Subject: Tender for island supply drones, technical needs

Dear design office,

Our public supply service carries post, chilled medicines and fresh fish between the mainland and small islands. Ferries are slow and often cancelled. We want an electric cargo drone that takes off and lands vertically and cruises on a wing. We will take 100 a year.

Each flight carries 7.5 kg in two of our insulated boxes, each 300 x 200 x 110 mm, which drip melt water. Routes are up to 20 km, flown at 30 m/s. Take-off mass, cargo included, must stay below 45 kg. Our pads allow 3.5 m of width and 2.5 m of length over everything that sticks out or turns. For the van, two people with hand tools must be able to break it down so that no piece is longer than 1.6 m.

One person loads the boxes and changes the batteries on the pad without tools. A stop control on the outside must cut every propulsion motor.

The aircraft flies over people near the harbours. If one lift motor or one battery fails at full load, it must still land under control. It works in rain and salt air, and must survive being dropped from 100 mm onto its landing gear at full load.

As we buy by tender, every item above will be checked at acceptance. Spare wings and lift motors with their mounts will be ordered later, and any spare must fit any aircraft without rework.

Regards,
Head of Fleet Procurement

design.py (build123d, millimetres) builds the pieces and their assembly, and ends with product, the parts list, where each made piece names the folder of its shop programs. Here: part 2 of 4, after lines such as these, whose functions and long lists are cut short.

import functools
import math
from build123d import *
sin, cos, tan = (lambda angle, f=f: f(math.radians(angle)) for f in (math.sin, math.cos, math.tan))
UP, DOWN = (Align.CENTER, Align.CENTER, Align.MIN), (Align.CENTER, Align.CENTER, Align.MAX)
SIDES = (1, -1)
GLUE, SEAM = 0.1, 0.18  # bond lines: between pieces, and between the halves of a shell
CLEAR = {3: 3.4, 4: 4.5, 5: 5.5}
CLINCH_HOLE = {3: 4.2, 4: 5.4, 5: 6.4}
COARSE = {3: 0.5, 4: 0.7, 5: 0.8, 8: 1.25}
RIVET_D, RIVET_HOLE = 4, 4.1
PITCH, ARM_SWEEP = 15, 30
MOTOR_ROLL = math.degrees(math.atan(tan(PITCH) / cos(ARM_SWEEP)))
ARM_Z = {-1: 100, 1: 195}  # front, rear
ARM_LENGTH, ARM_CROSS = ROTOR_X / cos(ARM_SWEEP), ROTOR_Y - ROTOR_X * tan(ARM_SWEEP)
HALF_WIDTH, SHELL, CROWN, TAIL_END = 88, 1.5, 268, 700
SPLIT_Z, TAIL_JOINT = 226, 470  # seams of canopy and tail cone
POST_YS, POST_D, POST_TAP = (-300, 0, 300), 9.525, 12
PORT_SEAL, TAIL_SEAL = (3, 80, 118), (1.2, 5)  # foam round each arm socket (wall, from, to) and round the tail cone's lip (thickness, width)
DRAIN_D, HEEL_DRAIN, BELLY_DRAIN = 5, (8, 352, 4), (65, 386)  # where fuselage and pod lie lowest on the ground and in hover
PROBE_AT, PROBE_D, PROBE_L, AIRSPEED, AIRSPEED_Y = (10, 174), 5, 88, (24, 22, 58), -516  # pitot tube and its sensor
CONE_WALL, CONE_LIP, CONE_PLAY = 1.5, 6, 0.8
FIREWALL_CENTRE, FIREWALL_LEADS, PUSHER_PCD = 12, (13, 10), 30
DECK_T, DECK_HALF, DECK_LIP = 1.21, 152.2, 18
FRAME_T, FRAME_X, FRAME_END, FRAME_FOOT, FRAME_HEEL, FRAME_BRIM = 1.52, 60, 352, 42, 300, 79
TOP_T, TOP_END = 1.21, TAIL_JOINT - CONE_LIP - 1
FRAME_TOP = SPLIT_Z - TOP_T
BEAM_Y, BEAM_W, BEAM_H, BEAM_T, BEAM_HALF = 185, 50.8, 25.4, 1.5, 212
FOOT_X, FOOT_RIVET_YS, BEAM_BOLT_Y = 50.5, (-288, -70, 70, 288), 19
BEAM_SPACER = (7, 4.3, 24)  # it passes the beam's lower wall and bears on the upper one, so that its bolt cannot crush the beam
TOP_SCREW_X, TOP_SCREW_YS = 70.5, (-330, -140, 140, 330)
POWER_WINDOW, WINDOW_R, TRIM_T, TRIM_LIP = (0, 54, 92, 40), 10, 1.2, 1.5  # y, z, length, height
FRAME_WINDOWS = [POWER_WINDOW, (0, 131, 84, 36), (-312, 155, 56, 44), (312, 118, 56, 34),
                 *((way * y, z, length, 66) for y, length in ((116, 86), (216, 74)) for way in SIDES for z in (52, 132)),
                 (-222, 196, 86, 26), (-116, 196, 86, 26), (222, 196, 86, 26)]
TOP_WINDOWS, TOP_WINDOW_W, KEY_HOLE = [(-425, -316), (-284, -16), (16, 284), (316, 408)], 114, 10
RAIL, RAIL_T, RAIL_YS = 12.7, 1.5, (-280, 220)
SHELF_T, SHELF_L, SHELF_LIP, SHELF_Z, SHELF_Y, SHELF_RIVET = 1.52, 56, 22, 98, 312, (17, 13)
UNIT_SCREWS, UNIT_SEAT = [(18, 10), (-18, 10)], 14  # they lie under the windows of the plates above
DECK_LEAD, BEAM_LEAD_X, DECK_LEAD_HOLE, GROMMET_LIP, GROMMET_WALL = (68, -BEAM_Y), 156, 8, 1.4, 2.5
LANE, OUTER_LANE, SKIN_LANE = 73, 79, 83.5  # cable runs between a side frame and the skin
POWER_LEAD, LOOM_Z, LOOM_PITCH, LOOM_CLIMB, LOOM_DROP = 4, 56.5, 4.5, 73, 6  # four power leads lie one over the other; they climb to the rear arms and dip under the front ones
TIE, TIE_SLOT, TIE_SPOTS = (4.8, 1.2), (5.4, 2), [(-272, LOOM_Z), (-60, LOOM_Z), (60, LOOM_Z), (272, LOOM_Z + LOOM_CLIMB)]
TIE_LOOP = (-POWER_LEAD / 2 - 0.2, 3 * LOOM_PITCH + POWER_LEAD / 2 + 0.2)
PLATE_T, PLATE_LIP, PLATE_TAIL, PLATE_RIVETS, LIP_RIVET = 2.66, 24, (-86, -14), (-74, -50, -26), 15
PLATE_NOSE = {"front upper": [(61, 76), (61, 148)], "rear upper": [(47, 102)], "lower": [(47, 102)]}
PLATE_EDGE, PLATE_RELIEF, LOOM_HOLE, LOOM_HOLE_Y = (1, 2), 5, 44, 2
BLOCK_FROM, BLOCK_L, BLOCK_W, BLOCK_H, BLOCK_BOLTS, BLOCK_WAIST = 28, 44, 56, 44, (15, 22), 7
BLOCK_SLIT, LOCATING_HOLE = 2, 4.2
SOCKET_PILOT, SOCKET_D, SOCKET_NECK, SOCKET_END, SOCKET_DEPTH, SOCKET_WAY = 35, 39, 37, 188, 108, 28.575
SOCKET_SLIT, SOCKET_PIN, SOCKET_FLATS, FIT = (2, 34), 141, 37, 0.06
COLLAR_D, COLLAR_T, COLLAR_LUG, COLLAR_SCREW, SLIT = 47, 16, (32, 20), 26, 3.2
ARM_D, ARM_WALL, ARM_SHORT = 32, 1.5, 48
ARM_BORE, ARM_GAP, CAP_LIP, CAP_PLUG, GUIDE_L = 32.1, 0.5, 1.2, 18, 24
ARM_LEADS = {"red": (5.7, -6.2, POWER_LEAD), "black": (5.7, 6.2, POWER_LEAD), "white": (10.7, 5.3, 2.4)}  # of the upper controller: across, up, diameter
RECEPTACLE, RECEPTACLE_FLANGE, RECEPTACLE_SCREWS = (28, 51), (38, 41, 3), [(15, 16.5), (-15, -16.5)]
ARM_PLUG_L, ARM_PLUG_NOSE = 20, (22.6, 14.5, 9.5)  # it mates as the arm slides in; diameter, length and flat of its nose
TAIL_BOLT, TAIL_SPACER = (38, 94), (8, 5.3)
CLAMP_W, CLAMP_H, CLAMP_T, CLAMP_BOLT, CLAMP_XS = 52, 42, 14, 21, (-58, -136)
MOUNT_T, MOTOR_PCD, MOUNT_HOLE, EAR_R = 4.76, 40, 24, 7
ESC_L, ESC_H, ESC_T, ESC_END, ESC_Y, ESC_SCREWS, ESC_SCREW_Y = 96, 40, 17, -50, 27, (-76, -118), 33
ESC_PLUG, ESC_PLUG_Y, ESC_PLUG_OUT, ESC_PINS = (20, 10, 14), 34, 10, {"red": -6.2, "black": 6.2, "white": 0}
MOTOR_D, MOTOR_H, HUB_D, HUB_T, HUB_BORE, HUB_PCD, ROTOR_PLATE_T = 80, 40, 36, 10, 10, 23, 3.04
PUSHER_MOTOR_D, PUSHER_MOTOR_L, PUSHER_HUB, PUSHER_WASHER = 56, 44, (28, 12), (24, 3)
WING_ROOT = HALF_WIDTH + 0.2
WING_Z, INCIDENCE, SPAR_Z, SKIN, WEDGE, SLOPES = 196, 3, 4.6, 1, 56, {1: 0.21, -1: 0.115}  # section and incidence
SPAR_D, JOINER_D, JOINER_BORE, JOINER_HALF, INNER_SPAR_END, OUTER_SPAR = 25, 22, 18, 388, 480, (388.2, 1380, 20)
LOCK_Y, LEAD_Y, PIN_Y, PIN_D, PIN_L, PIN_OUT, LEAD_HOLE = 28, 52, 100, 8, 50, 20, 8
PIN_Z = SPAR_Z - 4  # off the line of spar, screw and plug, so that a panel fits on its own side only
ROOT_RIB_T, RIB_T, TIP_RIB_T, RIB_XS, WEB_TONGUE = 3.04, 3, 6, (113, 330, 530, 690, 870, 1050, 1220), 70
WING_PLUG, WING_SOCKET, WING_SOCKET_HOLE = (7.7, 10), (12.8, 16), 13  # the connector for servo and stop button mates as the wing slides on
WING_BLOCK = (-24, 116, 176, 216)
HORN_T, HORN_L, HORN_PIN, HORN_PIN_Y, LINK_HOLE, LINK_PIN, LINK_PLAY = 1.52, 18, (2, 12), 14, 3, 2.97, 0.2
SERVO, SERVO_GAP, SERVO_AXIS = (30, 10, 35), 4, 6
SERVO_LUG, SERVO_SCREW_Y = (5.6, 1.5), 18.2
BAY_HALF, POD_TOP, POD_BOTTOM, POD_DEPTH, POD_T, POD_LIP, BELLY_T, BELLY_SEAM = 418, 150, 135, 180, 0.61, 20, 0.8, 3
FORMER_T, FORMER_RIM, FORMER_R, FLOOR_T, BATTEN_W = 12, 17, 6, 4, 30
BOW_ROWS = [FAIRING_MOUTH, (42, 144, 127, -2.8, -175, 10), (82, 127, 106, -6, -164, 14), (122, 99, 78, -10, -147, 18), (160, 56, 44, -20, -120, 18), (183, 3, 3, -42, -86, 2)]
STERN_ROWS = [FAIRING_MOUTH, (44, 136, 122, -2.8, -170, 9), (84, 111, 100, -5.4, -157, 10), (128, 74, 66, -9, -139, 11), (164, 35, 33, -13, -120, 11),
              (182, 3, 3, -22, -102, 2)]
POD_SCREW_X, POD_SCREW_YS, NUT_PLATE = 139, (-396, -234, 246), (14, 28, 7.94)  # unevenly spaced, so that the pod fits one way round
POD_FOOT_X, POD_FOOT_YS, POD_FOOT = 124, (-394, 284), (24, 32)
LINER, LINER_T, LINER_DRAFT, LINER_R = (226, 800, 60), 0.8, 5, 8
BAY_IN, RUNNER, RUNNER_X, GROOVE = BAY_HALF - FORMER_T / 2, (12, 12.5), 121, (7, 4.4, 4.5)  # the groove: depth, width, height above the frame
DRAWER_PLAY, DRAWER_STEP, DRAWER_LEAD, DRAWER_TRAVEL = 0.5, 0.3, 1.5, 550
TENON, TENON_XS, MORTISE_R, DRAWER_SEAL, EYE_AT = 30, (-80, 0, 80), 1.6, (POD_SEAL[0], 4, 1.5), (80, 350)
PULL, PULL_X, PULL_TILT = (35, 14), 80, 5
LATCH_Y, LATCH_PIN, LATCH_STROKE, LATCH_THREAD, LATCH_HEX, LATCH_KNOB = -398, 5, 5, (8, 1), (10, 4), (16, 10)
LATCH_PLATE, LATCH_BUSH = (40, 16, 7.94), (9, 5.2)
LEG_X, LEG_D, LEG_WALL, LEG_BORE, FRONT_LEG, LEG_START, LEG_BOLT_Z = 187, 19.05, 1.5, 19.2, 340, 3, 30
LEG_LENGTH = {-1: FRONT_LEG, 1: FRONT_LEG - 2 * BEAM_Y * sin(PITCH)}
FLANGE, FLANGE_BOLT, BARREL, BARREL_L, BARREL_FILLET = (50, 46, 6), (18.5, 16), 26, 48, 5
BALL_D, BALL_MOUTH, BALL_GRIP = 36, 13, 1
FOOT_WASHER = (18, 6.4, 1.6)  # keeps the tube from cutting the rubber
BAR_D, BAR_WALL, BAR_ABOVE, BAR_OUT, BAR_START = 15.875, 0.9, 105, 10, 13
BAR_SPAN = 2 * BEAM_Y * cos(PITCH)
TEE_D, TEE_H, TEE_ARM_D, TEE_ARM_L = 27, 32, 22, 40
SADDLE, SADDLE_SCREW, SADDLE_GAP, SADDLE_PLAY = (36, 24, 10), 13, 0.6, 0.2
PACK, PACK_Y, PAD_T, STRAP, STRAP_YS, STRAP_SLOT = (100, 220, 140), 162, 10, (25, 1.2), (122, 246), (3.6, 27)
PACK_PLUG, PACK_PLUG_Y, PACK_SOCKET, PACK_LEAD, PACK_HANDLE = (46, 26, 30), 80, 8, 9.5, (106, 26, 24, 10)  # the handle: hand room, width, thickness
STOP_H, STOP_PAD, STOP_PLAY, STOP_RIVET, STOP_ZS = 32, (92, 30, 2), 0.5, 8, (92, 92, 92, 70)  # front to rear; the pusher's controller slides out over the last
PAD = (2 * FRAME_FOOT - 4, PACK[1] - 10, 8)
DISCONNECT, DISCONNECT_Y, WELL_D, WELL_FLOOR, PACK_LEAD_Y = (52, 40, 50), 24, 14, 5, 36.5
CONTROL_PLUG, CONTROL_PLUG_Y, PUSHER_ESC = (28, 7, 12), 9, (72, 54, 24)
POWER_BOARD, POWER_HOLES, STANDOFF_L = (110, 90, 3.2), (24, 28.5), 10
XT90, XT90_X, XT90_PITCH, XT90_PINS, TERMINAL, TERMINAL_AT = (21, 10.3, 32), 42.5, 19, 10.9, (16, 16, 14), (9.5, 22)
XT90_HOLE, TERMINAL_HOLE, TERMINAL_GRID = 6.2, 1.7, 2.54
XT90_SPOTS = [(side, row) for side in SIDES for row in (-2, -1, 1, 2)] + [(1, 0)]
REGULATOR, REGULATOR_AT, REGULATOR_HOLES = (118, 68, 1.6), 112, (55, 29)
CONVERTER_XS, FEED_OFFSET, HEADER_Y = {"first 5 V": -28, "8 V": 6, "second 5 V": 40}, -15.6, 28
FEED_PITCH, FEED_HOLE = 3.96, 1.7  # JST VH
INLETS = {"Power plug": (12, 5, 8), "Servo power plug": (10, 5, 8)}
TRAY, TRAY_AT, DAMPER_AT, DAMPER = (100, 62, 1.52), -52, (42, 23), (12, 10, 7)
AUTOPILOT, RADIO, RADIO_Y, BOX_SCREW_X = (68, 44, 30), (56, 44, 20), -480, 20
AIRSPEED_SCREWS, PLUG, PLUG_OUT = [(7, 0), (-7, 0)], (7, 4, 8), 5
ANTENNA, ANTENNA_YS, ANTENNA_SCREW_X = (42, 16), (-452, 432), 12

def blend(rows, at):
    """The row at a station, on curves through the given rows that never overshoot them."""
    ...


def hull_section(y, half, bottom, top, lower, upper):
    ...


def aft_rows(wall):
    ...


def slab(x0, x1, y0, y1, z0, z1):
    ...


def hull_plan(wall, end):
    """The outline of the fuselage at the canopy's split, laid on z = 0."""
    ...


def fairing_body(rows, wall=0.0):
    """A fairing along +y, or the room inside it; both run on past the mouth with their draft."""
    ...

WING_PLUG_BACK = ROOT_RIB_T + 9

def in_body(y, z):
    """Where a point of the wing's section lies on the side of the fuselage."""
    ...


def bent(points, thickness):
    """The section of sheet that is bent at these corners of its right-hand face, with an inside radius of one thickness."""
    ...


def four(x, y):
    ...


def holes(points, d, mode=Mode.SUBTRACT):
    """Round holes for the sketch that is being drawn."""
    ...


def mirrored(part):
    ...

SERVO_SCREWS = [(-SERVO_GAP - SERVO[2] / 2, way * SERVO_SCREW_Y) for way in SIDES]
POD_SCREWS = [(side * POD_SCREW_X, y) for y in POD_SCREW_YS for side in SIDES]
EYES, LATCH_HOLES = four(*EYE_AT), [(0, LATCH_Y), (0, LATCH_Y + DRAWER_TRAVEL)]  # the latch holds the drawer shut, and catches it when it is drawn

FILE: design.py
def make_pod_floor():  # the drawer's floor, tenoned into its front
    half = RUNNER_X + GROOVE[0] - DRAWER_PLAY
    with BuildPart() as floor:
        with BuildSketch() as outline:
            with Locations((0, -BAY_IN)):
                Rectangle(2 * half, 2 * BAY_IN - DRAWER_PLAY, align=(Align.CENTER, Align.MIN))
            chamfer(outline.vertices().group_by(Axis.Y)[-1], GROOVE[0] - 2)
            with Locations([(x, -BAY_IN) for x in TENON_XS]):
                Rectangle(TENON, FORMER_T, align=(Align.CENTER, Align.MAX))
            add(holes(EYES, CLEAR[5]) + holes(LATCH_HOLES, LATCH_BUSH[0] + GLUE), mode=Mode.SUBTRACT)
            with GridLocations(118, 130, 2, 5):
                RectangleRounded(96, 106, 14, mode=Mode.SUBTRACT)
        extrude(amount=FLOOR_T)
    return floor.part


def make_latch_plate():  # tapped M8 x 1
    with BuildPart() as plate:
        with BuildSketch():
            RectangleRounded(*LATCH_PLATE[:2], 2)
            Circle(LATCH_THREAD[0] / 2, mode=Mode.SUBTRACT)
        extrude(amount=LATCH_PLATE[2])
    return plate.part


def make_belly_panel():
    """The left one, about its middle thickness; turned over it is the right one."""
    with BuildPart() as panel:
        with BuildSketch():
            with Locations((BELLY_SEAM / 2, 0)):
                Rectangle(POD_BOTTOM - BELLY_SEAM / 2, 2 * BAY_HALF, align=(Align.MIN, Align.CENTER))
            add(holes([(POD_FOOT_X, y) for y in POD_FOOT_YS], CLEAR[5]) + holes([(0, LATCH_Y)], LATCH_HEX[0] + 4), mode=Mode.SUBTRACT)
            add(holes([BELLY_DRAIN], DRAIN_D), mode=Mode.SUBTRACT)
        extrude(amount=BELLY_T / 2, both=True)
    return panel.part


def make_belly_batten():
    with BuildPart() as batten:
        Box(BATTEN_W, 2 * BAY_HALF, POD_T, align=UP)
        with Locations((0, LATCH_Y)):
            Hole(LATCH_THREAD[0] / 2 + 0.1)
    return batten.part


def make_nut_plate():
    with BuildPart() as plate:
        with BuildSketch():
            RectangleRounded(*NUT_PLATE[:2], 2)
            Circle(2.5, mode=Mode.SUBTRACT)
        extrude(amount=NUT_PLATE[2])
    return plate.part


def fairing(rows):
    with BuildPart() as shell:
        add(fairing_body(rows) & slab(-200, 200, 0.2, 300, -300, 100))
        add(fairing_body(rows, SHELL), mode=Mode.SUBTRACT)
    return shell.part


PULLS = [Pos(side * PULL_X, BOW_ROWS[2][0], BOW_ROWS[2][3]) * Rot(-PULL_TILT, 0, 0) for side in SIDES]  # in the bow's top


def make_bow_fairing():
    with BuildPart() as bow:
        add(fairing(BOW_ROWS))
        with Locations(PULLS):
            Cylinder(PULL[0] / 2, PULL[1], mode=Mode.SUBTRACT)
    return bow.part


def make_stern_fairing():
    return fairing(STERN_ROWS)


def liner_body(wall=0.0):
    with BuildPart() as body:
        with BuildSketch(Plane.XY.offset(wall)):
            RectangleRounded(LINER[0] - 2 * wall, LINER[1] - 2 * wall, 40 - wall)
        extrude(amount=LINER[2] - wall, taper=-LINER_DRAFT)
        fillet(body.edges().group_by(Axis.Z)[0], LINER_R - wall)
    return body.part


def make_cargo_liner():  # catches melt water and stiffens the drawer
    with BuildPart() as liner:
        add(liner_body())
        add(liner_body(LINER_T), mode=Mode.SUBTRACT)
        extrude(holes(EYES, CLEAR[5]), LINER_T, mode=Mode.SUBTRACT)
    return liner.part


# ---------------------------------------------------------------- inner frame

STRAP_SLOTS = [(PACK[0] / 2 + STRAP_SLOT[0] / 2 - GLUE, way * y) for y in STRAP_YS for way in SIDES]
FOOT_RIVETS = [(FOOT_X, y) for y in FOOT_RIVET_YS]
BEAM_BOLTS = [(FOOT_X, end * BEAM_Y + way * BEAM_BOLT_Y) for end in SIDES for way in SIDES]


def make_deck():
    lip_z = -DECK_LIP
    with BuildPart() as deck:
        with BuildSketch(Plane.XZ):
            add(bent([(DECK_HALF, lip_z), (DECK_HALF, 0), (-DECK_HALF, 0), (-DECK_HALF, lip_z)], DECK_T))
        extrude(amount=BAY_HALF, both=True)
        with BuildSketch():
            with Locations(four(DECK_HALF, BEAM_Y)):
                RectangleRounded(9, BEAM_W + 2, 1)
            add(holes(POD_SCREWS, CLEAR[5]) + holes(four(*POWER_HOLES), CLINCH_HOLE[3]))
            for points, d in ((FOOT_RIVETS, RIVET_HOLE), (BEAM_BOLTS, CLEAR[4]), ([DECK_LEAD], DECK_LEAD_HOLE)):
                add(holes(both_sides(points), d))
            with Locations(both_sides(STRAP_SLOTS)):
                RectangleRounded(*STRAP_SLOT, 0.8)
        extrude(amount=DECK_LIP + 1, both=True, mode=Mode.SUBTRACT)
    return deck.part


def plate_top(end, level):
    """The upper face of an arm plate: level 1 above the root blocks, -1 below them."""
    return ARM_Z[end] + level * BLOCK_H / 2 + PLATE_T * (level > 0)


# Each pack's two end stops, front to rear: y of the outer face, the way to the pack, height
PACK_STOPS = [(y - way * (PACK[1] / 2 + STOP_PLAY + STOP_PAD[2] + PLATE_T), way, z) for (y, way), z in zip(((y, way) for y in (-PACK_Y, PACK_Y) for way in SIDES), STOP_ZS)]
PLATE_RIVET_SPOTS = [*((end * (ARM_CROSS + out), plate_top(end, level) - LIP_RIVET) for end in (-1, 1) for level in SIDES for out in PLATE_RIVETS),
                     *((y + way * LIP_RIVET, z + up * STOP_RIVET) for y, way, z in PACK_STOPS for up in SIDES)]
SHELF_RIVET_SPOTS = [(SHELF_Y + way * SHELF_RIVET[0], SHELF_Z - SHELF_RIVET[1]) for way in SIDES]


@functools.cache
def make_left_side_frame():
    with BuildPart() as frame:
        with BuildSketch(Plane.XZ):
            add(bent([(FRAME_FOOT, 0), (FRAME_X + FRAME_T, 0), (FRAME_X + FRAME_T, FRAME_TOP - FRAME_T), (FRAME_BRIM, FRAME_TOP - FRAME_T)], FRAME_T))
        extrude(amount=FRAME_END, both=True)
        with BuildSketch(Plane.YZ):
            for way in SIDES:
                Polygon(*[(way * y, z) for y, z in ((FRAME_HEEL, -1), (FRAME_END + 1, -1), (FRAME_END + 1, 48 + 16 * (way > 0)), (FRAME_HEEL, 6))][::way], align=None)
            for y, z, length, height in FRAME_WINDOWS:
                with Locations((y, z)):
                    RectangleRounded(length, height, WINDOW_R)
            with Locations([(y, z + edge + way * TIE_SLOT[1] / 2) for y, z in TIE_SPOTS for edge, way in zip(TIE_LOOP, (-1, 1))]):
                RectangleRounded(*TIE_SLOT, 0.3)
            add(holes(PLATE_RIVET_SPOTS + SHELF_RIVET_SPOTS, RIVET_HOLE) + holes([in_body(LOCK_Y, SPAR_Z)], CLEAR[5]))
            add(holes([in_body(0, SPAR_Z)], SPAR_D + 0.2))
        extrude(amount=HALF_WIDTH, mode=Mode.SUBTRACT)
        with BuildSketch():
            add(holes(FOOT_RIVETS, RIVET_HOLE) + holes(BEAM_BOLTS, CLEAR[4]) + holes([(TOP_SCREW_X, y) for y in TOP_SCREW_YS], CLINCH_HOLE[4]))
            with Locations(STRAP_SLOTS):
                RectangleRounded(*STRAP_SLOT, 0.8)
        extrude(amount=SPLIT_Z, mode=Mode.SUBTRACT)
    return frame.part


def make_right_side_frame():
    return mirrored(make_left_side_frame())


def make_top_plate():
    with BuildPart() as plate:
        with BuildSketch():
            add(hull_plan(SHELL + GLUE, TOP_END))
            for start, end in TOP_WINDOWS:
                with Locations((0, (start + end) / 2)):
                    RectangleRounded(TOP_WINDOW_W, end - start, 8, mode=Mode.SUBTRACT)
            add(holes([(PROBE_AT[0] + x, AIRSPEED_Y + y) for x, y in AIRSPEED_SCREWS], CLEAR[3]), mode=Mode.SUBTRACT)
            add(holes([(side * TOP_SCREW_X, y) for y in TOP_SCREW_YS for side in SIDES] + [(0, y) for y in POST_YS], CLEAR[4]), mode=Mode.SUBTRACT)
            add(holes(both_sides([*((ANTENNA_SCREW_X, y) for y in ANTENNA_YS), (BOX_SCREW_X, RADIO_Y)]), CLEAR[3]), mode=Mode.SUBTRACT)
            (x, y), (inner_x, inner_y) = (on_arm(BLOCK_MID + BLOCK_BOLTS[0], way * BLOCK_BOLTS[1]) for way in (-1, 1))  # a key reaches every root bolt
            add(holes([*four(x, ARM_CROSS + y), *both_sides([(inner_x, ARM_CROSS + inner_y)])], KEY_HOLE), mode=Mode.SUBTRACT)
            with Locations(both_sides([(TAIL_BOLT[0], ARM_CROSS + TAIL_BOLT[1] + KEY_HOLE)])):
                SlotCenterToCenter(2 * KEY_HOLE, KEY_HOLE, rotation=90, mode=Mode.SUBTRACT)
        extrude(amount=TOP_T, dir=(0, 0, 1))
    return plate.part


POST_L = CROWN - SHELL - 0.1 - SPLIT_Z


def make_canopy_post():  # tapped M4 at both ends
    with BuildPart() as post:
        Cylinder(POST_D / 2, POST_L, align=UP)
        chamfer(post.edges().filter_by(GeomType.CIRCLE), 0.5)
        Hole((4 - COARSE[4]) / 2)
        with Locations((0, 0, POST_L), Rot(180, 0, 0)):
            Cylinder(2, POST_TAP, align=DOWN, mode=Mode.SUBTRACT)
    return post.part


def make_sill_rail():  # the fuselage sides are bonded to it
    with BuildPart() as rail:
        with BuildSketch(Plane.XZ):
            Rectangle(RAIL, RAIL_T, align=Align.MIN)
            Rectangle(RAIL_T, RAIL, align=Align.MIN)
        extrude(amount=(RAIL_YS[1] - RAIL_YS[0]) / 2, both=True)
    return rail.part


def channel(thickness, lip):
    """The section of a cross member between the side frames, with its lips down."""
    return bent([(FRAME_X, -lip), (FRAME_X, 0), (-FRAME_X, 0), (-FRAME_X, -lip)], thickness)


def make_shelf():
    with BuildPart() as shelf:
        with BuildSketch(Plane.XZ):
            add(channel(SHELF_T, SHELF_LIP))
        extrude(amount=SHELF_L / 2, both=True)
        with BuildSketch():
            add(holes(UNIT_SCREWS, CLINCH_HOLE[4]))
            with Locations((0, -9)):
                SlotOverall(56, 18)
        extrude(amount=-SHELF_T, mode=Mode.SUBTRACT)
        with BuildSketch(Plane.YZ):
            add(holes([(way * SHELF_RIVET[0], -SHELF_RIVET[1]) for way in SIDES], RIVET_HOLE))
        extrude(amount=FRAME_X, both=True, mode=Mode.SUBTRACT)
    return shelf.part


def make_pack_stop():  # holds a pack fore and aft
    with BuildPart() as stop:
        with BuildSketch(Plane.XZ):
            add(channel(PLATE_T, PLATE_LIP))
        extrude(amount=STOP_H / 2, both=True)
        with BuildSketch(Plane.YZ):
            add(holes([(way * STOP_RIVET, -LIP_RIVET) for way in SIDES], RIVET_HOLE))
        extrude(amount=FRAME_X, both=True, mode=Mode.SUBTRACT)
    return stop.part


WING_BLOCK_T = HALF_WIDTH - SHELL - FRAME_X - FRAME_T
WING_BLOCK_HOLES = [(in_body(0, SPAR_Z), SPAR_D + 0.1), (in_body(LOCK_Y, SPAR_Z), 6), (in_body(PIN_Y, PIN_Z), PIN_D + 0.2)]


def wing_block_outline():
    y0, y1, z0, z1 = WING_BLOCK
    with BuildSketch() as outline:
        with Locations(((y0 + y1) / 2, (z0 + z1) / 2)):
            RectangleRounded(y1 - y0, z1 - z0, 8)
        y, z = in_body(LEAD_Y, SPAR_Z)
        with Locations((y, z - 20)):
            SlotCenterToCenter(40, WING_SOCKET_HOLE, rotation=90, mode=Mode.SUBTRACT)
    return outline.sketch


def make_wing_block():
    with BuildPart() as block:
        with BuildSketch(Plane.YZ):
            add(wing_block_outline())
            for spot, d in WING_BLOCK_HOLES:
                add(holes([spot], d), mode=Mode.SUBTRACT)
        extrude(amount=WING_BLOCK_T / 2, both=True)
    return block.part


# ---------------------------------------------------------------- arms

def on_arm(along, across):
    """A point of an arm as (x, outward from where the arms cross)."""
    return along * cos(ARM_SWEEP) - across * sin(ARM_SWEEP), along * sin(ARM_SWEEP) + across * cos(ARM_SWEEP)


BLOCK_MID, BLOCK_END = BLOCK_FROM + BLOCK_L / 2, BLOCK_FROM + BLOCK_L


def both_sides(points):
    return [*points, *((-x, y) for x, y in points[::-1])]


def arm_plate(which):  # y runs outward, toward the nose or the tail
    neck, lip_end = FRAME_X - 2 * PLATE_T, PLATE_TAIL[1]
    seat = [on_arm(BLOCK_END + PLATE_EDGE[0], way * (BLOCK_W / 2 + PLATE_EDGE[1])) for way in (-1, 1)]
    bolts = [on_arm(BLOCK_MID + along, across) for along, across in four(*BLOCK_BOLTS)] + [TAIL_BOLT] * ("front" not in which)
    with BuildPart() as plate:
        with BuildSketch(Plane.XZ.offset(-lip_end)):
            add(channel(PLATE_T, PLATE_LIP))
        extrude(amount=lip_end - PLATE_TAIL[0], dir=(0, -1, 0))
        with BuildSketch() as head:
            Polygon(*both_sides([(neck, lip_end), (neck, lip_end + 2 * PLATE_RELIEF), *seat, *PLATE_NOSE[which]]), align=None)
            fillet(head.vertices().filter_by(lambda v: v.Y > 0), 4)
            add(holes(both_sides([(neck, lip_end + PLATE_RELIEF)]), 2 * PLATE_RELIEF), mode=Mode.SUBTRACT)  # no sharp corner where the lips end
        extrude(amount=-PLATE_T)
        with BuildSketch():
            add(holes([(0, LOOM_HOLE_Y)], LOOM_HOLE) + holes(both_sides(bolts), CLEAR[5] if "upper" in which else CLINCH_HOLE[5]))
            if "upper" in which:
                add(holes(both_sides([on_arm(BLOCK_MID, 0)]), CLEAR[4]))
            with Locations((0, TRAY_AT)):
                RectangleRounded(56, 40, 10)
            with Locations((0, 64 if "front" in which else 68)):
                SlotOverall(44, 20)
            if which == "front upper":
                add(holes([(x, TRAY_AT + y) for x, y in four(*DAMPER_AT)], DAMPER[2]))
                add(holes([(x, REGULATOR_AT + y) for x, y in four(*REGULATOR_HOLES)], CLINCH_HOLE[3]))
                with Locations((0, REGULATOR_AT)):
                    RectangleRounded(98, 54, 10)
        extrude(amount=-PLATE_T, mode=Mode.SUBTRACT)
        with BuildSketch(Plane.YZ):
            add(holes([(y, -LIP_RIVET) for y in PLATE_RIVETS], RIVET_HOLE))
        extrude(amount=FRAME_X, both=True, mode=Mode.SUBTRACT)
    return plate.part


def make_front_upper_arm_plate():
    return arm_plate("front upper")


def make_rear_upper_arm_plate():
    return arm_plate("rear upper")


def make_lower_arm_plate():
    return arm_plate("lower")


def root_block_outline():
    with BuildSketch() as outline:
        RectangleRounded(BLOCK_L, BLOCK_W, 4)
        with Locations([(0, side * (BLOCK_W / 2 + 9 - BLOCK_WAIST)) for side in SIDES]):
            Circle(9, mode=Mode.SUBTRACT)
    return outline.sketch


RECEPTACLE_TAP, RECEPTACLE_DRILL = 7, 9


def make_root_block():
    """A clamp: its two bolts on +y draw the slit shut on the socket. Turned over, it serves the other side."""
    with BuildPart() as block:
        extrude(root_block_outline(), BLOCK_H / 2, both=True)
        with Locations(four(*BLOCK_BOLTS)):
            Cylinder(CLEAR[5] / 2, BLOCK_H, mode=Mode.SUBTRACT)
        Cylinder(SOCKET_PILOT / 2, BLOCK_L, rotation=(0, 90, 0), mode=Mode.SUBTRACT)
        chamfer(block.edges().filter_by(GeomType.CIRCLE).filter_by(lambda e: abs(e.radius - SOCKET_PILOT / 2) < 0.01).sort_by(Axis.X)[-1], 0.5)
        Cylinder(2, BLOCK_H, mode=Mode.SUBTRACT)  # tapped M4 for the screw that clocks the socket
        with Locations([Pos(-BLOCK_L / 2, y, z) * Rot(0, 90, 0) for y, z in RECEPTACLE_SCREWS]):
            Cylinder(1.5, RECEPTACLE_TAP, align=UP, mode=Mode.SUBTRACT)
            Cylinder((3 - COARSE[3]) / 2, RECEPTACLE_DRILL, align=UP, mode=Mode.SUBTRACT)
        Box(BLOCK_L, BLOCK_W, BLOCK_SLIT, align=(Align.CENTER, Align.MIN, Align.CENTER), mode=Mode.SUBTRACT)
    return block.part


SOCKET_FLAT_TOOL = 12.7


def make_arm_socket():
    pilot, neck, shoulder, floor = (SOCKET_PILOT - FIT) / 2, (SOCKET_NECK - FIT) / 2, SOCKET_END - COLLAR_T, SOCKET_END - SOCKET_DEPTH
    with BuildPart() as socket:
        with BuildSketch():
            Polygon((BLOCK_FROM, SOCKET_WAY / 2), (floor, SOCKET_WAY / 2), (floor, ARM_BORE / 2), (SOCKET_END - 0.5, ARM_BORE / 2), (SOCKET_END, ARM_BORE / 2 + 0.5),
                    (SOCKET_END, neck - 0.5), (SOCKET_END - 0.5, neck), (shoulder, neck), (shoulder, SOCKET_D / 2), (BLOCK_END, SOCKET_D / 2), (BLOCK_END, pilot),
                    (BLOCK_FROM + 1, pilot), (BLOCK_FROM, pilot - 1), align=None)
        revolve(axis=Axis.X)
        with BuildSketch():
            with Locations([(SOCKET_PIN, side * (SOCKET_FLATS + SOCKET_FLAT_TOOL) / 2) for side in SIDES]):
                SlotCenterToCenter(10, SOCKET_FLAT_TOOL)
        extrude(amount=SOCKET_D, both=True, mode=Mode.SUBTRACT)
        with Locations((BLOCK_MID, 0, 0)):
            Cylinder(LOCATING_HOLE / 2, SOCKET_D, align=UP, mode=Mode.SUBTRACT)
        with Locations((SOCKET_PIN, 0, 0)):
            Cylinder(5.1 / 2, SOCKET_D, rotation=(90, 0, 0), mode=Mode.SUBTRACT)
        with Locations((SOCKET_END, 0, 0)):
            Box(2 * SOCKET_SLIT[1], SOCKET_D + 2, SOCKET_SLIT[0], mode=Mode.SUBTRACT)
    return socket.part


def collar_outline():
    with BuildSketch() as outline:
        Circle(COLLAR_D / 2)
        Rectangle(*COLLAR_LUG, align=(Align.MIN, Align.CENTER))
        fillet(outline.vertices().group_by(Axis.X)[-1], 1.5)
        fillet(outline.vertices().filter_by(lambda v: abs(abs(v.Y) - COLLAR_LUG[1] / 2) < 0.01 and v.X < COLLAR_D / 2), 3.3)
    return outline.sketch


def make_socket_collar():
    """Axis z; its screw comes from +y, and is tapped into the other ear."""
    with BuildPart() as collar:
        with BuildSketch():
            add(collar_outline())
            Circle(SOCKET_NECK / 2, mode=Mode.SUBTRACT)
            Rectangle(COLLAR_D, SLIT, align=(Align.MIN, Align.CENTER), mode=Mode.SUBTRACT)
        extrude(amount=COLLAR_T / 2, both=True)
        with Locations(Pos(COLLAR_SCREW, 0, 0) * Rot(-90, 0, 0)):
            Cylinder(CLEAR[4] / 2, COLLAR_D, align=UP, mode=Mode.SUBTRACT)
            Cylinder(2, COLLAR_D, align=DOWN, mode=Mode.SUBTRACT)
    return collar.part


ARM_SPAN = (SOCKET_END - SOCKET_DEPTH + ARM_GAP, ARM_LENGTH - ARM_SHORT)


def arm_pins(side):
    """The cross holes of an arm: where, which way, how large. The outer one sets the motors' lean."""
    return [(SOCKET_PIN, Vector(0, 1, 0), 5.1), (ARM_LENGTH + CLAMP_XS[0], Vector(0, -side * sin(MOTOR_ROLL), cos(MOTOR_ROLL)), 4.1)]


def arm(side):
    with BuildPart() as tube:
        with BuildSketch(Plane.YZ.offset(ARM_SPAN[0])):
            Circle(ARM_D / 2)
            Circle(ARM_D / 2 - ARM_WALL, mode=Mode.SUBTRACT)
        extrude(amount=ARM_SPAN[1] - ARM_SPAN[0])
        for x, way, d in arm_pins(side):
            with Locations(Plane((x, 0, 0), z_dir=way)):
                Cylinder(d / 2, ARM_D + 2, mode=Mode.SUBTRACT)
    return tube.part


def make_left_arm():
    return arm(1)


def make_right_arm():
    return arm(-1)


PLUG_D = ARM_D - 2 * ARM_WALL - 3 * GLUE


def lead_holes():
    return Sketch([hole for y, z, d in ARM_LEADS.values() for hole in holes([(y, z), (-y, z)], d + 0.5).faces()])


def make_arm_cap():  # closes the arm, and keeps its six leads off the clamp's pin; they are sealed in with silicone
    with BuildPart() as cap:
        with BuildSketch(Plane.YZ):
            Circle(ARM_D / 2)
        extrude(amount=CAP_LIP)
        with BuildSketch(Plane.YZ):
            Circle(PLUG_D / 2)
        extrude(amount=-CAP_PLUG)
        chamfer(cap.edges().sort_by(Axis.X)[0], 0.5)
        extrude(Plane.YZ * lead_holes(), CAP_PLUG, both=True, mode=Mode.SUBTRACT)
        with Locations((CLAMP_XS[0] + ARM_SHORT, 0, 0)):
            Cylinder(4.3 / 2, ARM_D, mode=Mode.SUBTRACT)
    return cap.part


def make_lead_guide():  # keeps the leads off the arm's bolt
    with BuildPart() as guide:
        Cylinder(PLUG_D / 2, GUIDE_L, rotation=(0, 90, 0))
        chamfer(guide.edges().filter_by(GeomType.CIRCLE), 0.5)
        extrude(Plane.YZ * lead_holes(), GUIDE_L, both=True, mode=Mode.SUBTRACT)
        Cylinder(5.3 / 2, ARM_D, rotation=(90, 0, 0), mode=Mode.SUBTRACT)
    return guide.part


def clamp_outline():
    with BuildSketch() as outline:
        RectangleRounded(CLAMP_W, CLAMP_H, 1)
    return outline.sketch


def make_motor_clamp():
    with BuildPart() as clamp:
        with BuildSketch(Plane.YZ):
            add(clamp_outline())
            Circle(ARM_BORE / 2, mode=Mode.SUBTRACT)
            Rectangle(CLAMP_W, SLIT, align=(Align.MIN, Align.CENTER), mode=Mode.SUBTRACT)
        extrude(amount=CLAMP_T / 2, both=True)
        with Locations([(0, y) for y in (-CLAMP_BOLT, 0, CLAMP_BOLT)]):
            Cylinder(CLEAR[4] / 2, CLAMP_H, mode=Mode.SUBTRACT)
    return clamp.part


CLAMP_BOLTS = [(x, side * CLAMP_BOLT) for x in CLAMP_XS for side in SIDES] + [(CLAMP_XS[0], 0)]


def make_motor_plate():
    half = CLAMP_W / 2 + 1
    with BuildPart() as plate:
        with BuildSketch() as outline:
            Rectangle(CLAMP_T / 2 - CLAMP_XS[1], 2 * half, align=(Align.MAX, Align.CENTER))
            fillet(outline.vertices().group_by(Axis.X)[0], 4)
            Circle(half)
            with Locations([(x, ESC_SCREW_Y - 5) for x in ESC_SCREWS]):
                SlotCenterToCenter(10, 2 * EAR_R, rotation=90)
            Circle(MOUNT_HOLE / 2, mode=Mode.SUBTRACT)
            with Locations((sum(CLAMP_XS) / 2, 0)):
                RectangleRounded(60, 40, 6, mode=Mode.SUBTRACT)
            with PolarLocations(MOTOR_PCD / 2, 4, 45):
                Circle(CLEAR[4] / 2, mode=Mode.SUBTRACT)
            add(holes(CLAMP_BOLTS, CLEAR[4]) + holes([(x, ESC_SCREW_Y) for x in ESC_SCREWS], CLEAR[3]), mode=Mode.SUBTRACT)
        extrude(amount=MOUNT_T)
    return plate.part


def make_rotor_plate():
    with BuildPart() as plate:
        with BuildSketch():
            Circle(HUB_D / 2 - 1)
            Circle(HUB_BORE / 2 + 0.25, mode=Mode.SUBTRACT)
            with PolarLocations(HUB_PCD / 2, 4, 45):
                Circle(CLEAR[3] / 2, mode=Mode.SUBTRACT)
        extrude(amount=ROTOR_PLATE_T)
    return plate.part


def make_pusher_washer():
    with BuildPart() as washer:
        Cylinder(PUSHER_WASHER[0] / 2, PUSHER_WASHER[1], align=UP)
        chamfer(washer.edges().sort_by(Axis.Z)[-1], 1.5)
        Hole(8.2 / 2)
    return washer.part


def make_avionics_tray():
    with BuildPart() as tray:
        with BuildSketch():
            RectangleRounded(*TRAY[:2], 8)
            add(holes(four(*DAMPER_AT), DAMPER[2]) + holes(both_sides([(BOX_SCREW_X, 0)]), CLEAR[3]) + holes([(0, 0)], 24), mode=Mode.SUBTRACT)
        extrude(amount=TRAY[2])
    return tray.part


def make_pack_pad():
    with BuildPart() as pad:
        with BuildSketch():
            RectangleRounded(*PAD)
        extrude(amount=PAD_T)
    return pad.part


XT90_LEGS = [(way * XT90_PINS / 2, 0) for way in SIDES]
TERMINAL_LEGS = sorted(((TERMINAL_GRID * (i - 2.5), TERMINAL_GRID * (j - 2.5)) for i in range(6) for j in range(6)), key=lambda p: abs(p[0]) + abs(p[1]))


def board(size, spots, *drilled):
    with BuildPart() as laminate:
        with BuildSketch():
            RectangleRounded(*size[:2], 3)
            for points, d in ((four(*spots), 3.2), *drilled):
                add(holes(points, d), mode=Mode.SUBTRACT)
        extrude(amount=size[2])
    return laminate.part


def make_distribution_board():
    outlets = [(side * XT90_X + x, row * XT90_PITCH + y) for side, row in XT90_SPOTS for x, y in XT90_LEGS]
    mains = [(u + x, v + y) for u, v in four(*TERMINAL_AT) for x, y in TERMINAL_LEGS]
    return board(POWER_BOARD, POWER_HOLES, (outlets, XT90_HOLE), (mains, TERMINAL_HOLE))


def make_regulator_board():
    feeds = [(CONVERTER_XS[name] + FEED_OFFSET + way * FEED_PITCH / 2, -HEADER_Y) for name in FEEDS.values() for way in SIDES]
    return board(REGULATOR, REGULATOR_HOLES, (feeds, FEED_HOLE))


# ---------------------------------------------------------------- landing gear

def beam_holes():
    """Each hole in a gear beam: x, y, diameter, and the walls that it passes (1 the upper, -1 the lower)."""
    left = [(DECK_LEAD[0], 0, DECK_LEAD_HOLE, [1]), (BEAM_LEAD_X, 0, DECK_LEAD_HOLE, [-1]), *((LEG_X + x, y, CLEAR[5], SIDES) for x, y in four(*FLANGE_BOLT)),
            *((FOOT_X, way * BEAM_BOLT_Y, d, [wall]) for d, wall in ((CLEAR[4], 1), (BEAM_SPACER[0] + 2 * GLUE, -1)) for way in SIDES)]
    return [(side * x, *rest) for side in SIDES for x, *rest in left]


def make_gear_beam():
    with BuildPart() as beam:
        Box(2 * BEAM_HALF, BEAM_W, BEAM_H)
        Box(2 * BEAM_HALF, BEAM_W - 2 * BEAM_T, BEAM_H - 2 * BEAM_T, mode=Mode.SUBTRACT)
        for x, y, d, walls in beam_holes():
            with Locations([(x, y, wall * BEAM_H / 2) for wall in walls]):
                Cylinder(d / 2, 3 * BEAM_T, mode=Mode.SUBTRACT)
    return beam.part


def make_beam_plug():  # closes the beam, and keeps the socket's screws from crushing it
    wall, width = 2, BEAM_W - 2 * BEAM_T - 0.4
    with BuildPart() as plug:
        with BuildSketch():
            with Locations((BEAM_HALF - LEG_X, 0)):
                Rectangle(wall, width, align=(Align.MAX, Align.CENTER))
            with Locations([((BEAM_HALF - LEG_X - FLANGE_BOLT[0]) / 2, way * FLANGE_BOLT[1]) for way in SIDES]):
                Rectangle(BEAM_HALF - LEG_X + FLANGE_BOLT[0], wall)
            add(holes(four(*FLANGE_BOLT), 9.5))
            add(holes(four(*FLANGE_BOLT), CLEAR[5] + 0.1), mode=Mode.SUBTRACT)
        extrude(amount=BEAM_H / 2 - BEAM_T - GLUE, both=True)
    return plug.part


RAKE = Rot(PITCH, 0, 0)


def leg_socket_outline():
    """Flange and raked barrel, as (y, z)."""
    with BuildSketch() as outline:
        with Locations(Rot(0, 0, PITCH)):
            Rectangle(BARREL, BARREL_L, align=(Align.CENTER, Align.MAX))
        fillet(outline.vertices().sort_by(Axis.Y)[:2], 2)
        Rectangle(FLANGE[1], 20, align=(Align.CENTER, Align.MIN), mode=Mode.SUBTRACT)
        Rectangle(*FLANGE[1:], align=(Align.CENTER, Align.MAX))
        fillet(outline.vertices().filter_by(lambda v: abs(v.Y + FLANGE[2]) < 0.01 and abs(v.X) < FLANGE[1] / 2 - 1), BARREL_FILLET)
    return outline.sketch


def make_leg_socket():
    with BuildPart() as socket:
        with BuildSketch(Plane.YZ):
            add(leg_socket_outline())
        extrude(amount=BARREL / 2, both=True)
        Box(*FLANGE, align=DOWN)
        with Locations(four(*FLANGE_BOLT)):
            Cylinder(CLEAR[5] / 2, FLANGE[2], align=DOWN, mode=Mode.SUBTRACT)
        with Locations(RAKE):
            Cylinder(LEG_BORE / 2, 3 * BARREL_L, mode=Mode.SUBTRACT)
        with Locations(RAKE * Pos(0, 0, -LEG_BOLT_Z) * Rot(0, 90, 0)):
            Cylinder(5.1 / 2, FLANGE[0], mode=Mode.SUBTRACT)
    return socket.part


def leg_holes(end):
    return [(-LEG_BOLT_Z, 5.1), (BAR_ABOVE - LEG_LENGTH[end], 4.1)]


def leg_span(end):
    return FOOT_WASHER[2] - LEG_LENGTH[end], -LEG_START


def leg(end):
    bottom, top = leg_span(end)
    with BuildPart() as tube:
        with BuildSketch(Plane.XY.offset(bottom)):
            Circle(LEG_D / 2)
            Circle(LEG_D / 2 - LEG_WALL, mode=Mode.SUBTRACT)
        extrude(amount=top - bottom)
        for z, d in leg_holes(end):
            with Locations((0, 0, z)):
                Cylinder(d / 2, LEG_D + 2, rotation=(0, 90, 0), mode=Mode.SUBTRACT)
    return tube.part


def make_front_leg():
    return leg(-1)


def make_rear_leg():
    return leg(1)

BAR_L = BAR_SPAN - 2 * BAR_START - 0.4


def make_leg_bar():
    with BuildPart() as bar:
        with BuildSketch(Plane.XZ):
            Circle(BAR_D / 2)
            Circle(BAR_D / 2 - BAR_WALL, mode=Mode.SUBTRACT)
        extrude(amount=BAR_L / 2, both=True)
    return bar.part


def make_leg_tee():
    with BuildPart() as tee:
        Cylinder(TEE_D / 2, TEE_H)
        chamfer(tee.edges().filter_by(GeomType.CIRCLE), 1)
        with Locations(Pos(BAR_OUT, 6, 0) * Rot(-90, 0, 0)):
            Cylinder(TEE_ARM_D / 2, TEE_ARM_L - 6, align=UP)
        Cylinder(4.5, TEE_D + 1, rotation=(0, 90, 0))
        with Locations((TEE_D / 2 + 0.5, 0, 0)):
            Cylinder(5, 10, rotation=(0, 90, 0), align=UP, mode=Mode.SUBTRACT)
        Cylinder(LEG_D / 2 + 0.15, TEE_H, mode=Mode.SUBTRACT)
        Cylinder(4.3 / 2, 2 * TEE_D, rotation=(0, 90, 0), mode=Mode.SUBTRACT)
        with Locations(Pos(BAR_OUT, BAR_START, 0) * Rot(-90, 0, 0)):
            Cylinder(BAR_D / 2 + 0.1, TEE_ARM_L, align=UP, mode=Mode.SUBTRACT)
    return tee.part


def make_ball_foot():
    with BuildPart() as foot:
        with BuildSketch(Plane.XZ):
            Circle(BALL_D / 2)
            with Locations((0, BALL_MOUTH)):
                Rectangle(BALL_D, BALL_D, align=(Align.CENTER, Align.MIN), mode=Mode.SUBTRACT)
            Rectangle(LEG_D - BALL_GRIP, BALL_D, align=(Align.CENTER, Align.MIN), mode=Mode.SUBTRACT)
            Rectangle(BALL_D, 2 * BALL_D, align=(Align.MAX, Align.CENTER), mode=Mode.SUBTRACT)
        revolve(axis=Axis.Z)
    return foot.part


SADDLE_FOOT = SADDLE_GAP - BAR_D / 2


def make_bar_saddle():
    with BuildPart() as saddle:
        with BuildSketch(Plane.XZ):
            with Locations((0, SADDLE_FOOT)):
                Rectangle(SADDLE[0], SADDLE[2], align=(Align.CENTER, Align.MIN))
            with BuildSketch(mode=Mode.PRIVATE) as arch:
                Circle(BAR_D / 2 + 2.5)
                split(bisect_by=Plane.ZX)
            add(arch.sketch)
            with Locations((0, -SADDLE_PLAY)):
                Circle(BAR_D / 2 + SADDLE_PLAY, mode=Mode.SUBTRACT)
                Rectangle(BAR_D + 2 * SADDLE_PLAY, BAR_D, align=(Align.CENTER, Align.MAX), mode=Mode.SUBTRACT)
        extrude(amount=SADDLE[1] / 2, both=True)
        with Locations([(side * SADDLE_SCREW, 0) for side in SIDES]):
            Cylinder(CLEAR[3] / 2, 40, mode=Mode.SUBTRACT)
    return saddle.part


# ---------------------------------------------------------------- bought units

def turned(*profile):
    """A solid of revolution about z through (radius, z) corners."""
    with BuildPart() as solid:
        with BuildSketch(Plane.XZ):
            Polygon(*profile, align=None)
        revolve(axis=Axis.Z)
    return solid.part


def sleeve(outer, inner, z0, z1):
    return turned((inner / 2, z0), (outer / 2, z0), (outer / 2, z1), (inner / 2, z1))


def on_circle(d):
    return four(d / 2 * cos(45), d / 2 * sin(45))


TAP_DEPTH = 8


def tap(points, d, z=0.0, way=1):
    """Tapped holes in the unit that is being built."""
    return [Solid.make_cylinder(d / 2, TAP_DEPTH, Plane((x, y, z), z_dir=(0, 0, way))) for x, y in points]


def make_lift_stator():
    with BuildPart() as stator:
        add(turned((11, 0), (MOTOR_D / 2 - 3, 0), (MOTOR_D / 2 - 2, 1), (MOTOR_D / 2 - 2, 5), (26, 5), (25, 9), (14, 9), (14, 30), (11, 30)))
        add(tap(on_circle(MOTOR_PCD), 4), mode=Mode.SUBTRACT)
    return stator.part


def winding(bore, outer, poles, z0, z1):
    with BuildPart() as coils:
        with BuildSketch(Plane.XY.offset(z0)):
            Circle(0.34 * outer)
            with PolarLocations(0.4 * outer, poles):
                Rectangle(0.19 * outer, 1.6 * outer / poles)
            Circle(bore / 2, mode=Mode.SUBTRACT)
        extrude(amount=z1 - z0)
    return coils.part


def make_lift_bell():
    with BuildPart() as bell:
        add(turned((0, 0.8), (6.5, 0.8), (6.5, 1.9), (5, 1.9), (5, 31), (36, 31), (36, 28), (MOTOR_D / 2, 28), (MOTOR_D / 2, 32), (MOTOR_D / 2 - 2, 34), (HUB_D / 2, 35),
                   (HUB_D / 2 - 1, MOTOR_H), (HUB_BORE / 2 - 0.03, MOTOR_H), (HUB_BORE / 2 - 0.03, MOTOR_H + HUB_T + 2), (0, MOTOR_H + HUB_T + 2)))
        with BuildSketch(Plane.XY.offset(30)):
            with PolarLocations(28, 8):
                SlotOverall(15, 9, rotation=90)
        extrude(amount=6, mode=Mode.SUBTRACT)
        add(tap(on_circle(HUB_PCD), 3, MOTOR_H, -1), mode=Mode.SUBTRACT)
    return bell.part


def blade_section(radius, width, angle, thickness, pitch, hand):
    angle = math.degrees(math.atan(pitch / (2 * math.pi * radius))) if angle is None else angle
    def at(along, up):
        y, z = width * (0.42 - along), width * (up * thickness + 0.12 * along * (1 - along) - 0.03)
        return Vector(radius, hand * (y * cos(angle) - z * sin(angle)), y * sin(angle) + z * cos(angle))
    upper = [(1, 0.04), (0.7, 0.3), (0.35, 0.5), (0.1, 0.37)]
    points = [at(*p) for p in upper] + [at(0, 0)] + [at(a, -u) for a, u in upper[::-1]]
    return Wire([Edge.make_spline(points, parameters=list(range(9))), Edge.make_line(points[-1], points[0])])


def propeller(rows, pitch, hand, hub, bore, pcd=0):
    """Two blades along x that pull toward +z; hand 1 turns anticlockwise."""
    sections = [blade_section(*row, pitch, hand) for row in rows]
    blade = Solid.make_loft(sections[:2], True).fuse(Solid.make_loft(sections[1:]))
    with BuildPart() as rotor:
        Cylinder(hub[0] / 2, hub[1])
        add([blade, blade.rotate(Axis.Z, 180)])
        Hole(bore / 2)
        if pcd:
            with Locations(on_circle(pcd)):
                Hole(3.2 / 2)
    return rotor.part


LIFT_PORT = Location(Plane((ESC_END + ESC_PLUG_OUT - ESC_PLUG[2], ESC_PLUG_Y, 0), (0, 0, -1), (1, 0, 0)))
PUSHER_PORT = Location(Plane((PUSHER_ESC[0] / 2 + ESC_PLUG_OUT - ESC_PLUG[2], 0, PUSHER_ESC[2] / 2), (0, 0, 1), (1, 0, 0)))


def make_lift_controller():
    """In its place on the motor plate's frame; the socket for its plug is in the outer end."""
    top = CLAMP_H / 2
    with BuildPart() as case:
        with Locations((ESC_END, ESC_Y, top)):
            Box(ESC_L, ESC_T, ESC_H, align=(Align.MAX, Align.MIN, Align.MAX))
        fillet(case.edges().filter_by(Axis.Y), 3)
        with Locations([(ESC_END - x, ESC_Y + ESC_T, 0) for x in range(12, ESC_L - 6, 6)]):
            Box(3.5, 10, 2 * ESC_H, mode=Mode.SUBTRACT)
        add(tap([(x, ESC_SCREW_Y) for x in ESC_SCREWS], 3, top, -1), mode=Mode.SUBTRACT)
        with Locations(LIFT_PORT):
            add(socket_for(ESC_PLUG, keyed), mode=Mode.SUBTRACT)
    return case.part


def make_pusher_stator():
    with BuildPart() as stator:
        add(turned((8, 0), (PUSHER_MOTOR_D / 2 - 1, 0), (PUSHER_MOTOR_D / 2, 1), (PUSHER_MOTOR_D / 2, 7), (20, 7), (20, 9), (10, 9), (10, 36), (8, 36)))
        add(tap(on_circle(PUSHER_PCD), 4), mode=Mode.SUBTRACT)
    return stator.part


PUSHER_SHAFT = PUSHER_MOTOR_L + PUSHER_HUB[1] + PUSHER_WASHER[1] + 11


def make_pusher_bell():
    radius = PUSHER_MOTOR_D / 2
    with BuildPart() as bell:
        add(turned((0, -2), (5.5, -2), (5.5, -0.1), (4, -0.1), (4, 36.1), (radius - 4, 37), (radius - 4, 8), (radius, 8), (radius, 37), (radius - 4, 41),
                   (PUSHER_HUB[0] / 2 - 1, 41), (PUSHER_HUB[0] / 2 - 1, PUSHER_MOTOR_L), (4, PUSHER_MOTOR_L), (4, PUSHER_SHAFT), (0, PUSHER_SHAFT)))
        with BuildSketch(Plane.XY.offset(36)):
            with PolarLocations(18.5, 6):
                SlotOverall(12, 7, rotation=90)
        extrude(amount=6, mode=Mode.SUBTRACT)
    return bell.part


def unit(size, screws=(), d=3, top=False, fins=0):
    """A boxed unit that stands on z = 0, or hangs from it, with tapped holes in that face."""
    with BuildPart() as case:
        Box(*size, align=DOWN if top else UP)
        fillet(case.edges().filter_by(Axis.Z), min(size) / 8)
        if fins:
            with Locations([(x * 6, 0, size[2]) for x in range(-fins, fins + 1)]):
                Box(3, 2 * size[1], 10, mode=Mode.SUBTRACT)
        if screws:
            add(tap(screws, d, 0, -1 if top else 1), mode=Mode.SUBTRACT)
    return case.part


BOX_SCREWS, SADDLE_SCREWS, ANTENNA_SCREWS = ([(x, 0), (-x, 0)] for x in (BOX_SCREW_X, SADDLE_SCREW, ANTENNA_SCREW_X))
TERMINAL_TAP = 13


def with_legs(size, legs, hole):
    """A connector whose legs go through the distribution board."""
    with BuildPart() as connector:
        add(unit(size))
        extrude(holes(legs, hole - 0.2), POWER_BOARD[2] + 1, dir=(0, 0, -1))
    return connector.part


def keyed(size):
    """A plug that fits one way round: the corners at its plus end are cut off."""
    with BuildPart() as plug:
        Box(*size, align=UP)
        chamfer(plug.edges().filter_by(Axis.Z).group_by(Axis.X)[-1], size[1] / 4)
    return plug.part


def socket_for(size, plug=unit):
    """The room for a plug, which its contacts grip."""
    return plug((size[0] - 0.04, size[1] - 0.04, size[2]))


def make_main_terminal():
    with BuildPart() as terminal:
        add(with_legs(TERMINAL, TERMINAL_LEGS, TERMINAL_HOLE))
        with Locations((0, 0, TERMINAL[2])):
            Hole(4, TERMINAL_TAP)
    return terminal.part


def make_pusher_controller():
    with BuildPart() as case:
        add(unit(PUSHER_ESC, fins=4))
        with Locations([(x, y, PUSHER_ESC[2]) for x, y in UNIT_SCREWS]):
            CounterBoreHole(CLEAR[4] / 2, 4.5, PUSHER_ESC[2] - UNIT_SEAT)
        with Locations(PUSHER_PORT):
            add(socket_for(ESC_PLUG, keyed), mode=Mode.SUBTRACT)
    return case.part


def arm_plug_nose(play=0.0):
    with BuildSketch() as outline:
        Circle(ARM_PLUG_NOSE[0] / 2 + play)
        with Locations((0, ARM_PLUG_NOSE[2] + play)):
            Rectangle(ARM_D, ARM_D, align=(Align.CENTER, Align.MIN), mode=Mode.SUBTRACT)
    return outline.sketch


def make_arm_plug():
    """In its place on the arm, as is its receptacle."""
    mouth = Plane.YZ.offset(ARM_SPAN[0])
    with BuildPart() as plug:
        extrude(mouth * arm_plug_nose(), -ARM_PLUG_NOSE[1])
        chamfer(plug.edges().group_by(Axis.X)[0], 1)
        with BuildSketch(mouth):
            Circle(ARM_D / 2 - ARM_WALL - GLUE)
        extrude(amount=ARM_PLUG_L)
    return plug.part


def make_arm_receptacle():
    with BuildPart() as receptacle:
        with BuildSketch(Plane.YZ.offset(BLOCK_FROM)):
            Circle(RECEPTACLE[0] / 2)
        extrude(amount=RECEPTACLE[1])
        chamfer(receptacle.edges().sort_by(Axis.X)[-1], 1)
        with BuildSketch(Plane.YZ.offset(BLOCK_FROM)):
            RectangleRounded(*RECEPTACLE_FLANGE[:2], 4)
            add(holes(RECEPTACLE_SCREWS, CLEAR[3]), mode=Mode.SUBTRACT)
        extrude(amount=-RECEPTACLE_FLANGE[2])
        extrude(Plane.YZ.offset(ARM_SPAN[0]) * arm_plug_nose(0.3), -ARM_PLUG_NOSE[1], mode=Mode.SUBTRACT)
    return receptacle.part


def make_battery_pack():
    room, high, width, t = PACK_HANDLE
    with BuildPart() as pack:
        Box(*PACK, align=UP)
        fillet(pack.edges().filter_by(Axis.Z), 4)
        chamfer(pack.edges().group_by(Axis.Z)[0], 3)
        with BuildSketch(Plane.YZ):
            with Locations((0, PACK[2])):
                RectangleRounded(room + 2 * t, 2 * (high + t), 6 + t)
                RectangleRounded(room, 2 * high, 6, mode=Mode.SUBTRACT)
        extrude(amount=width / 2, both=True)
        with Locations((0, PACK_PLUG_Y - PACK_Y, PACK[2] - PACK_SOCKET)):
            add(socket_for(PACK_PLUG, keyed), mode=Mode.SUBTRACT)
    return pack.part


WELLS = [(way * TERMINAL_AT[0], TERMINAL_AT[1]) for way in SIDES]
CONTROL_PORT = Pos(0, CONTROL_PLUG_Y, DISCONNECT[2] + PLUG_OUT - CONTROL_PLUG[2])


def make_disconnect():
    """It stands on its two terminals, which are bolted from above in deep wells; the pack's leads are moulded in."""
    with BuildPart() as case:
        with Locations((0, DISCONNECT_Y, 0)):
            add(unit(DISCONNECT))
        with Locations([(x, y, DISCONNECT[2]) for x, y in WELLS]):
            CounterBoreHole(4.2, WELL_D / 2, DISCONNECT[2] - WELL_FLOOR)
        with Locations(CONTROL_PORT):
            add(socket_for(CONTROL_PLUG, keyed), mode=Mode.SUBTRACT)
    return case.part


def make_terminal_cap():
    radius = WELL_D / 2 + 0.2
    return turned((0, -6), (radius - 1, -6), (radius, -5), (radius, 0), (radius + 1, 0), (radius + 1, 1.5), (0, 1.5))


def make_instrument(size):
    with BuildPart() as case:
        add(unit(size, SADDLE_SCREWS, top=True))
        with Locations([(0, way * size[1] / 4.5, -size[2]) for way in SIDES]):
            Cylinder(10, 2, mode=Mode.SUBTRACT)
    return case.part


def make_antenna():
    with BuildPart() as puck:
        Cylinder(ANTENNA[0] / 2, ANTENNA[1], align=UP)
        fillet(puck.edges().sort_by(Axis.Z)[-1], 6)
        add(tap(ANTENNA_SCREWS, 3), mode=Mode.SUBTRACT)
    return puck.part


AIRSPEED_PORT = Plane((0, -AIRSPEED[1] / 2, PROBE_AT[1] - FRAME_TOP), z_dir=(0, 1, 0))


def make_airspeed_sensor():
    with BuildPart() as case:
        add(unit(AIRSPEED, AIRSPEED_SCREWS, top=True))
        with Locations(AIRSPEED_PORT):
            Cylinder(PROBE_D / 2, TAP_DEPTH, align=UP, mode=Mode.SUBTRACT)
    return case.part


def make_pitot_tube():
    return turned((0.8, 6), (PROBE_D / 2, 6), (PROBE_D / 2, 5 - PROBE_L), (1.2, -PROBE_L), (0.8, -PROBE_L))


def make_flight_controller():
    with BuildPart() as case:
        add(unit(AUTOPILOT, BOX_SCREWS))
        with Locations([PILOT.inverse() * seat for seat, _ in PLACES["Signal plug"]]):
            add(socket_for(PLUG), mode=Mode.SUBTRACT)
        for piece, size in INLETS.items():
            with Locations([PILOT.inverse() * seat for seat, _ in PLACES[piece]]):
                add(socket_for(size, keyed), mode=Mode.SUBTRACT)
    return case.part


SERVO_PORT = Pos(-SERVO_AXIS, 0, PLUG[2] - PLUG_OUT - SERVO_GAP - SERVO[2]) * Rot(180, 0, 0)


def make_servo():
    """Its shaft lies on z, where its arm is at z = 0."""
    with BuildPart() as case:
        with Locations((-SERVO_AXIS, 0, -SERVO_GAP)):
            Box(*SERVO, align=DOWN)
        with BuildSketch(Plane((-SERVO_AXIS, 0, SERVO_SCREWS[0][0]), (1, 0, 0), (0, 1, 0))):
            SlotCenterToCenter(2 * SERVO_SCREW_Y, SERVO_LUG[0])
            add(holes([(y, 0) for _, y in SERVO_SCREWS], 2.4), mode=Mode.SUBTRACT)
        extrude(amount=SERVO_LUG[1] / 2, both=True)
        with Locations((0, 0, -SERVO_GAP)):
            Cylinder(2.5, 8, align=DOWN, mode=Mode.SUBTRACT)
        with Locations(SERVO_PORT):
            add(socket_for(PLUG), mode=Mode.SUBTRACT)
    return case.part


def make_servo_arm():
    with BuildPart() as lever:
        with BuildSketch():
            with Locations((0, -HORN_L / 2)):
                SlotCenterToCenter(HORN_L, 7, rotation=90)
            add(holes([(0, -HORN_L)], LINK_HOLE), mode=Mode.SUBTRACT)
        extrude(amount=HORN_T / 2, both=True)
        Cylinder(2.45, SERVO_GAP + 7.9, align=DOWN)
    return lever.part


def make_pack_strap():
    top, t = PAD_T + PACK[2], STRAP[1]
    with BuildPart() as strap:
        with BuildSketch(Plane.XZ):
            with Locations((0, (top - DECK_T) / 2)):
                RectangleRounded(PACK[0] + 2 * t, top + DECK_T + 2 * t, t)
                Rectangle(PACK[0], top + DECK_T, mode=Mode.SUBTRACT)
            with Locations((20, top + t)):
                Rectangle(50, t, align=(Align.CENTER, Align.MIN))
        extrude(amount=STRAP[0] / 2, both=True)
    return strap.part


def make_damper():
    ball, high, neck = DAMPER[0] / 2, DAMPER[1], DAMPER[2] / 2
    under, over = -PLATE_T, high + TRAY[2]
    return turned((1.5, under - 1.5), (4.2, under - 1.5), (4.6, under), (neck, under), (neck, 0), (ball - 1, 0), (ball, 3), (ball, high - 3), (ball - 1, high),
                  (neck, high), (neck, over), (4.6, over), (4.2, over + 1.5), (1.5, over + 1.5))


def grommet(hole, wall):
    """For a wall from z = 0 up."""
    bore, neck, lip = hole / 2 - 2, hole / 2, hole / 2 + 1.5
    return turned((bore, -GROMMET_LIP), (lip - 0.6, -GROMMET_LIP), (lip, 0), (neck, 0), (neck, wall), (lip, wall), (lip - 0.6, wall + GROMMET_LIP), (bore, wall + GROMMET_LIP))


def make_tail_seal():
    def band(wall, over):
        ends = (TAIL_JOINT - CONE_LIP + 0.3 - over, TAIL_JOINT - CONE_LIP + 0.3 + TAIL_SEAL[1] + over)
        return Solid.make_loft([hull_section(y, *blend(aft_rows(wall), TAIL_JOINT)[1:]) for y in ends], True)
    with BuildPart() as tape:
        add(band(SHELL + CONE_PLAY - TAIL_SEAL[0], 0))
        add(band(SHELL + CONE_PLAY, 1), mode=Mode.SUBTRACT)
    return tape.part


def make_edge_trim():
    """Round a window in a wall from z = 0 up."""
    def rim(by):
        with BuildSketch() as outline:
            RectangleRounded(POWER_WINDOW[2] + 2 * by, POWER_WINDOW[3] + 2 * by, WINDOW_R + by)
        return outline.sketch
    with BuildPart() as trim:
        extrude(rim(TRIM_LIP), -TRIM_T)
        extrude(rim(0), FRAME_T)
        extrude(Pos(0, 0, FRAME_T) * rim(TRIM_LIP), TRIM_T)
        extrude(rim(-TRIM_T), 2 * (FRAME_T + TRIM_T), both=True, mode=Mode.SUBTRACT)
    return trim.part


def make_cable_tie():
    """Through the side frame and round a loom whose lowest lead lies at z = 0."""
    (bottom, top), width, t = TIE_LOOP, LANE + POWER_LEAD / 2 + 0.2 - FRAME_X, TIE[1]
    with BuildPart() as tie:
        with BuildSketch(Plane.XZ):
            with Locations((width / 2, (bottom + top) / 2)):
                RectangleRounded(width + 2 * t, top - bottom + 2 * t, t)
                Rectangle(width, top - bottom, mode=Mode.SUBTRACT)
            with Locations((width, bottom)):
                Rectangle(6, 5, align=Align.MAX)
        extrude(amount=TIE[0] / 2, both=True)
    return tie.part


def make_wing_plug():
    """Its nose points to -z, out of the root rib."""
    nose, long = WING_PLUG[0] / 2, WING_PLUG[1]
    return turned((0, -long), (nose - 1, -long), (nose, 1 - long), (nose, ROOT_RIB_T), (6, ROOT_RIB_T), (6, WING_PLUG_BACK), (0, WING_PLUG_BACK))


def make_wing_socket():
    radius, bore, floor = WING_SOCKET[0] / 2, WING_PLUG[0] / 2 + 0.3, WING_ROOT - HALF_WIDTH - WING_PLUG[1]
    return turned((0, -WING_SOCKET[1]), (radius, -WING_SOCKET[1]), (radius, 0), (bore + 1, 0), (bore, -1), (bore, floor), (0, floor))


def make_lashing_eye():
    with BuildPart() as eye:
        with Locations((0, 0, 17)):
            Torus(8.5, 2.5, rotation=(0, 90, 0))
        Cylinder(6, 9, align=UP)
        Cylinder(2.5, 7, align=UP, mode=Mode.SUBTRACT)
    return eye.part
